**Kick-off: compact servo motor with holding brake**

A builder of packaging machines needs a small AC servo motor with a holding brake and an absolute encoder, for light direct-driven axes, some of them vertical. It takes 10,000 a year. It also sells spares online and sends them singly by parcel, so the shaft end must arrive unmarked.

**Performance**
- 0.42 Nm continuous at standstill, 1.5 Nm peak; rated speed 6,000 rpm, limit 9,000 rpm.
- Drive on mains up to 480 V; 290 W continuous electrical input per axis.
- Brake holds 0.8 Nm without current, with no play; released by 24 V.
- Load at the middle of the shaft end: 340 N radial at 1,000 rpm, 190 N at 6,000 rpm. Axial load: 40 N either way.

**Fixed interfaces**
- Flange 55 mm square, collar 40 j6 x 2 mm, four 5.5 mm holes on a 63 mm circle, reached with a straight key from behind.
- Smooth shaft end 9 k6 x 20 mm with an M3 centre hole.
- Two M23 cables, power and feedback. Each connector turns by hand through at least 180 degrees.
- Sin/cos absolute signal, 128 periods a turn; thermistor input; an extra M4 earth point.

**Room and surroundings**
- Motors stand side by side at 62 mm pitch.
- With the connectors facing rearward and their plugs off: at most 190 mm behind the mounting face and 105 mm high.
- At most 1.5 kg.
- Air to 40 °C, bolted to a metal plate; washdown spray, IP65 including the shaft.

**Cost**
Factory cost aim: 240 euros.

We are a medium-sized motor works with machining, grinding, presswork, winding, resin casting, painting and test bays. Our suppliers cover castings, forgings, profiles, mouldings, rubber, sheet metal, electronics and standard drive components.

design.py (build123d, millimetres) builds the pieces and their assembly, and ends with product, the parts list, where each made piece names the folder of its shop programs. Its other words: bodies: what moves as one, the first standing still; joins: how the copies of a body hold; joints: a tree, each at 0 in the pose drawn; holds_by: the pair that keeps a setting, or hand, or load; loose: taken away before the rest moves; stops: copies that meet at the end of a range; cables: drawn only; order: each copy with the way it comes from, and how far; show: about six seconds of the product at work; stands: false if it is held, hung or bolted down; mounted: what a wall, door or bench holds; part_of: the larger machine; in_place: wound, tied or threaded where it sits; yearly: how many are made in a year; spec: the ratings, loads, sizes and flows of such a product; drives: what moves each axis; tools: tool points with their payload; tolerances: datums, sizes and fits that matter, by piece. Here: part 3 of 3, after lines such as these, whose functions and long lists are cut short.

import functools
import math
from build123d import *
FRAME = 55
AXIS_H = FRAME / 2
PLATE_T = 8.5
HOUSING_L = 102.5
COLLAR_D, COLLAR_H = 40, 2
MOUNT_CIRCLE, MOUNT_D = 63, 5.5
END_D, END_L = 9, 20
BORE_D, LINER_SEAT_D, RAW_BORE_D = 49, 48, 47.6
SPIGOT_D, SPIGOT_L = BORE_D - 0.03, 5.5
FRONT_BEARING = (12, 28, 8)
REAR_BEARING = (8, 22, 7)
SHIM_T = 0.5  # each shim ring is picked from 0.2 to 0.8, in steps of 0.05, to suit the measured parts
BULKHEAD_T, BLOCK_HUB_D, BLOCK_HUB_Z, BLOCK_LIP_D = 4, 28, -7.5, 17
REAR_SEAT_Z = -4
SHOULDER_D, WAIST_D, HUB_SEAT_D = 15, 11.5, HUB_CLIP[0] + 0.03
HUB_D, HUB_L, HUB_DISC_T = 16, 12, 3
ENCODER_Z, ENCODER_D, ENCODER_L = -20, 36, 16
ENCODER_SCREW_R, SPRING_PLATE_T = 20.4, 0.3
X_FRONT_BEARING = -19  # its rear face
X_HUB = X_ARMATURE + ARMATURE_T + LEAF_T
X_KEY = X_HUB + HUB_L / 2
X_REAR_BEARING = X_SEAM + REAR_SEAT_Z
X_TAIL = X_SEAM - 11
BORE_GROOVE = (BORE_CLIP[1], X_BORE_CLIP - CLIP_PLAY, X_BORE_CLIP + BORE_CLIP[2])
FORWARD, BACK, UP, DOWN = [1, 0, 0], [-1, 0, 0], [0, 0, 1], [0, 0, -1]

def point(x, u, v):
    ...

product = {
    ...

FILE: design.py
    "tolerances": {
        "Flange": {"general": "ISO 2768-mK", "datums": [[AXIS_H - 3, 0, 0], [COLLAR_D / 2, 0, COLLAR_H / 2]], "features": [
            {"at": [COLLAR_D / 2, 0, COLLAR_H / 2], "size": [-0.005, 0.011]},
            {"at": [FRONT_BEARING[1] / 2, 0, X_FRONT_BEARING + 4], "size": "H7", "position": 0.02, "ra": 0.8},
            {"at": [SPIGOT_D / 2, 0, -PLATE_T - 1], "size": "h7", "position": 0.03},
            {"at": [AXIS_H - 1, 0, -PLATE_T], "place": 0.05},
            {"at": [BORE_GROOVE[0] / 2 - 0.3, 0, BORE_GROOVE[2]], "place": 0.05}]},
        "Housing": {"general": "ISO 2768-mK", "datums": [[AXIS_H - 1, 0, HOUSING_L], [BORE_D / 2, 0, HOUSING_L - 20]], "features": [
            {"at": [BORE_D / 2, 0, HOUSING_L - 20], "size": "H7"},
            {"at": [BORE_D / 2, 0, 3], "size": "H7", "position": 0.03},
            {"at": [AXIS_H - 1, 0, 0], "place": 0.05}]},
        "Rear block": {"general": "ISO 2768-mK", "datums": [[AXIS_H - 1, 0, 0], [SPIGOT_D / 2, 0, 1]], "features": [
            {"at": [SPIGOT_D / 2, 0, 1], "size": "h7"},
            {"at": [REAR_BEARING[1] / 2, 0, 0], "size": "H7", "position": 0.02, "ra": 0.8},
            {"at": [BLOCK_HUB_D / 2, 0, SPIGOT_L], "place": 0.03},
            {"at": [REAR_BEARING[1] / 2 - 1, 0, REAR_SEAT_Z], "place": 0.03},
            {"at": [ENCODER_SCREW_R, 2.2, ENCODER_Z], "place": 0.05}]},
        # A plug gauge seats in the encoder's taper within 0.05 of its depth from the tail face, and runs true to the journals within 0.02.
        "Shaft": {"general": "ISO 2768-mK", "datums": [[REAR_BEARING[0] / 2 + 0.5, 0, X_REAR_BEARING + REAR_BEARING[2]], [FRONT_BEARING[0] / 2, 0, X_FRONT_BEARING + 4]], "features": [
            {"at": [END_D / 2, 0, END_L / 2], "size": [0, 0.01], "position": 0.02, "ra": 0.8},
            {"at": [FRONT_BEARING[0] / 2, 0, X_FRONT_BEARING + 4], "size": [0, 0.009], "ra": 0.4},
            {"at": [REAR_BEARING[0] / 2, 0, X_REAR_BEARING + 3], "size": [0, 0.007], "position": 0.01, "ra": 0.4},
            {"at": [HUB_SEAT_D / 2, 0, X_KEY], "size": "js6"},
            {"at": [FRONT_BEARING[0] / 2 + 0.5, 0, X_FRONT_BEARING], "place": 0.05},
            {"at": [HUB_SEAT_D / 2 + 0.3, 0, X_HUB + HUB_L + SHIM_T], "place": 0.03},
            {"at": [REAR_BEARING[0] / 2 - 0.7, 0, X_TAIL], "place": 0.05}]},
    },
    "stands": False,
    "mounted": ["Flange-1"],
    "part_of": "packaging machine",  # a usual host; any machine with this mounting face takes it
    "spec": {
        "grams": 1350,
        "size": [None, FRAME, 94.5], "volts": 480, "watts": 290, "ip": 65, "rpm": 9000,
        "mates": [["Flange-1", f"PCD {MOUNT_CIRCLE}"]],
        "loads": [{"on": "Shaft-1", "newtons": 340, "way": DOWN, "at": point(END_L / 2, 0, 0)}, {"on": "Shaft-1", "newtons": 40, "way": BACK, "at": point(END_L, 0, 0)},
                  {"joint": "shaft", "newton_metres": 1.5}],
    },
}
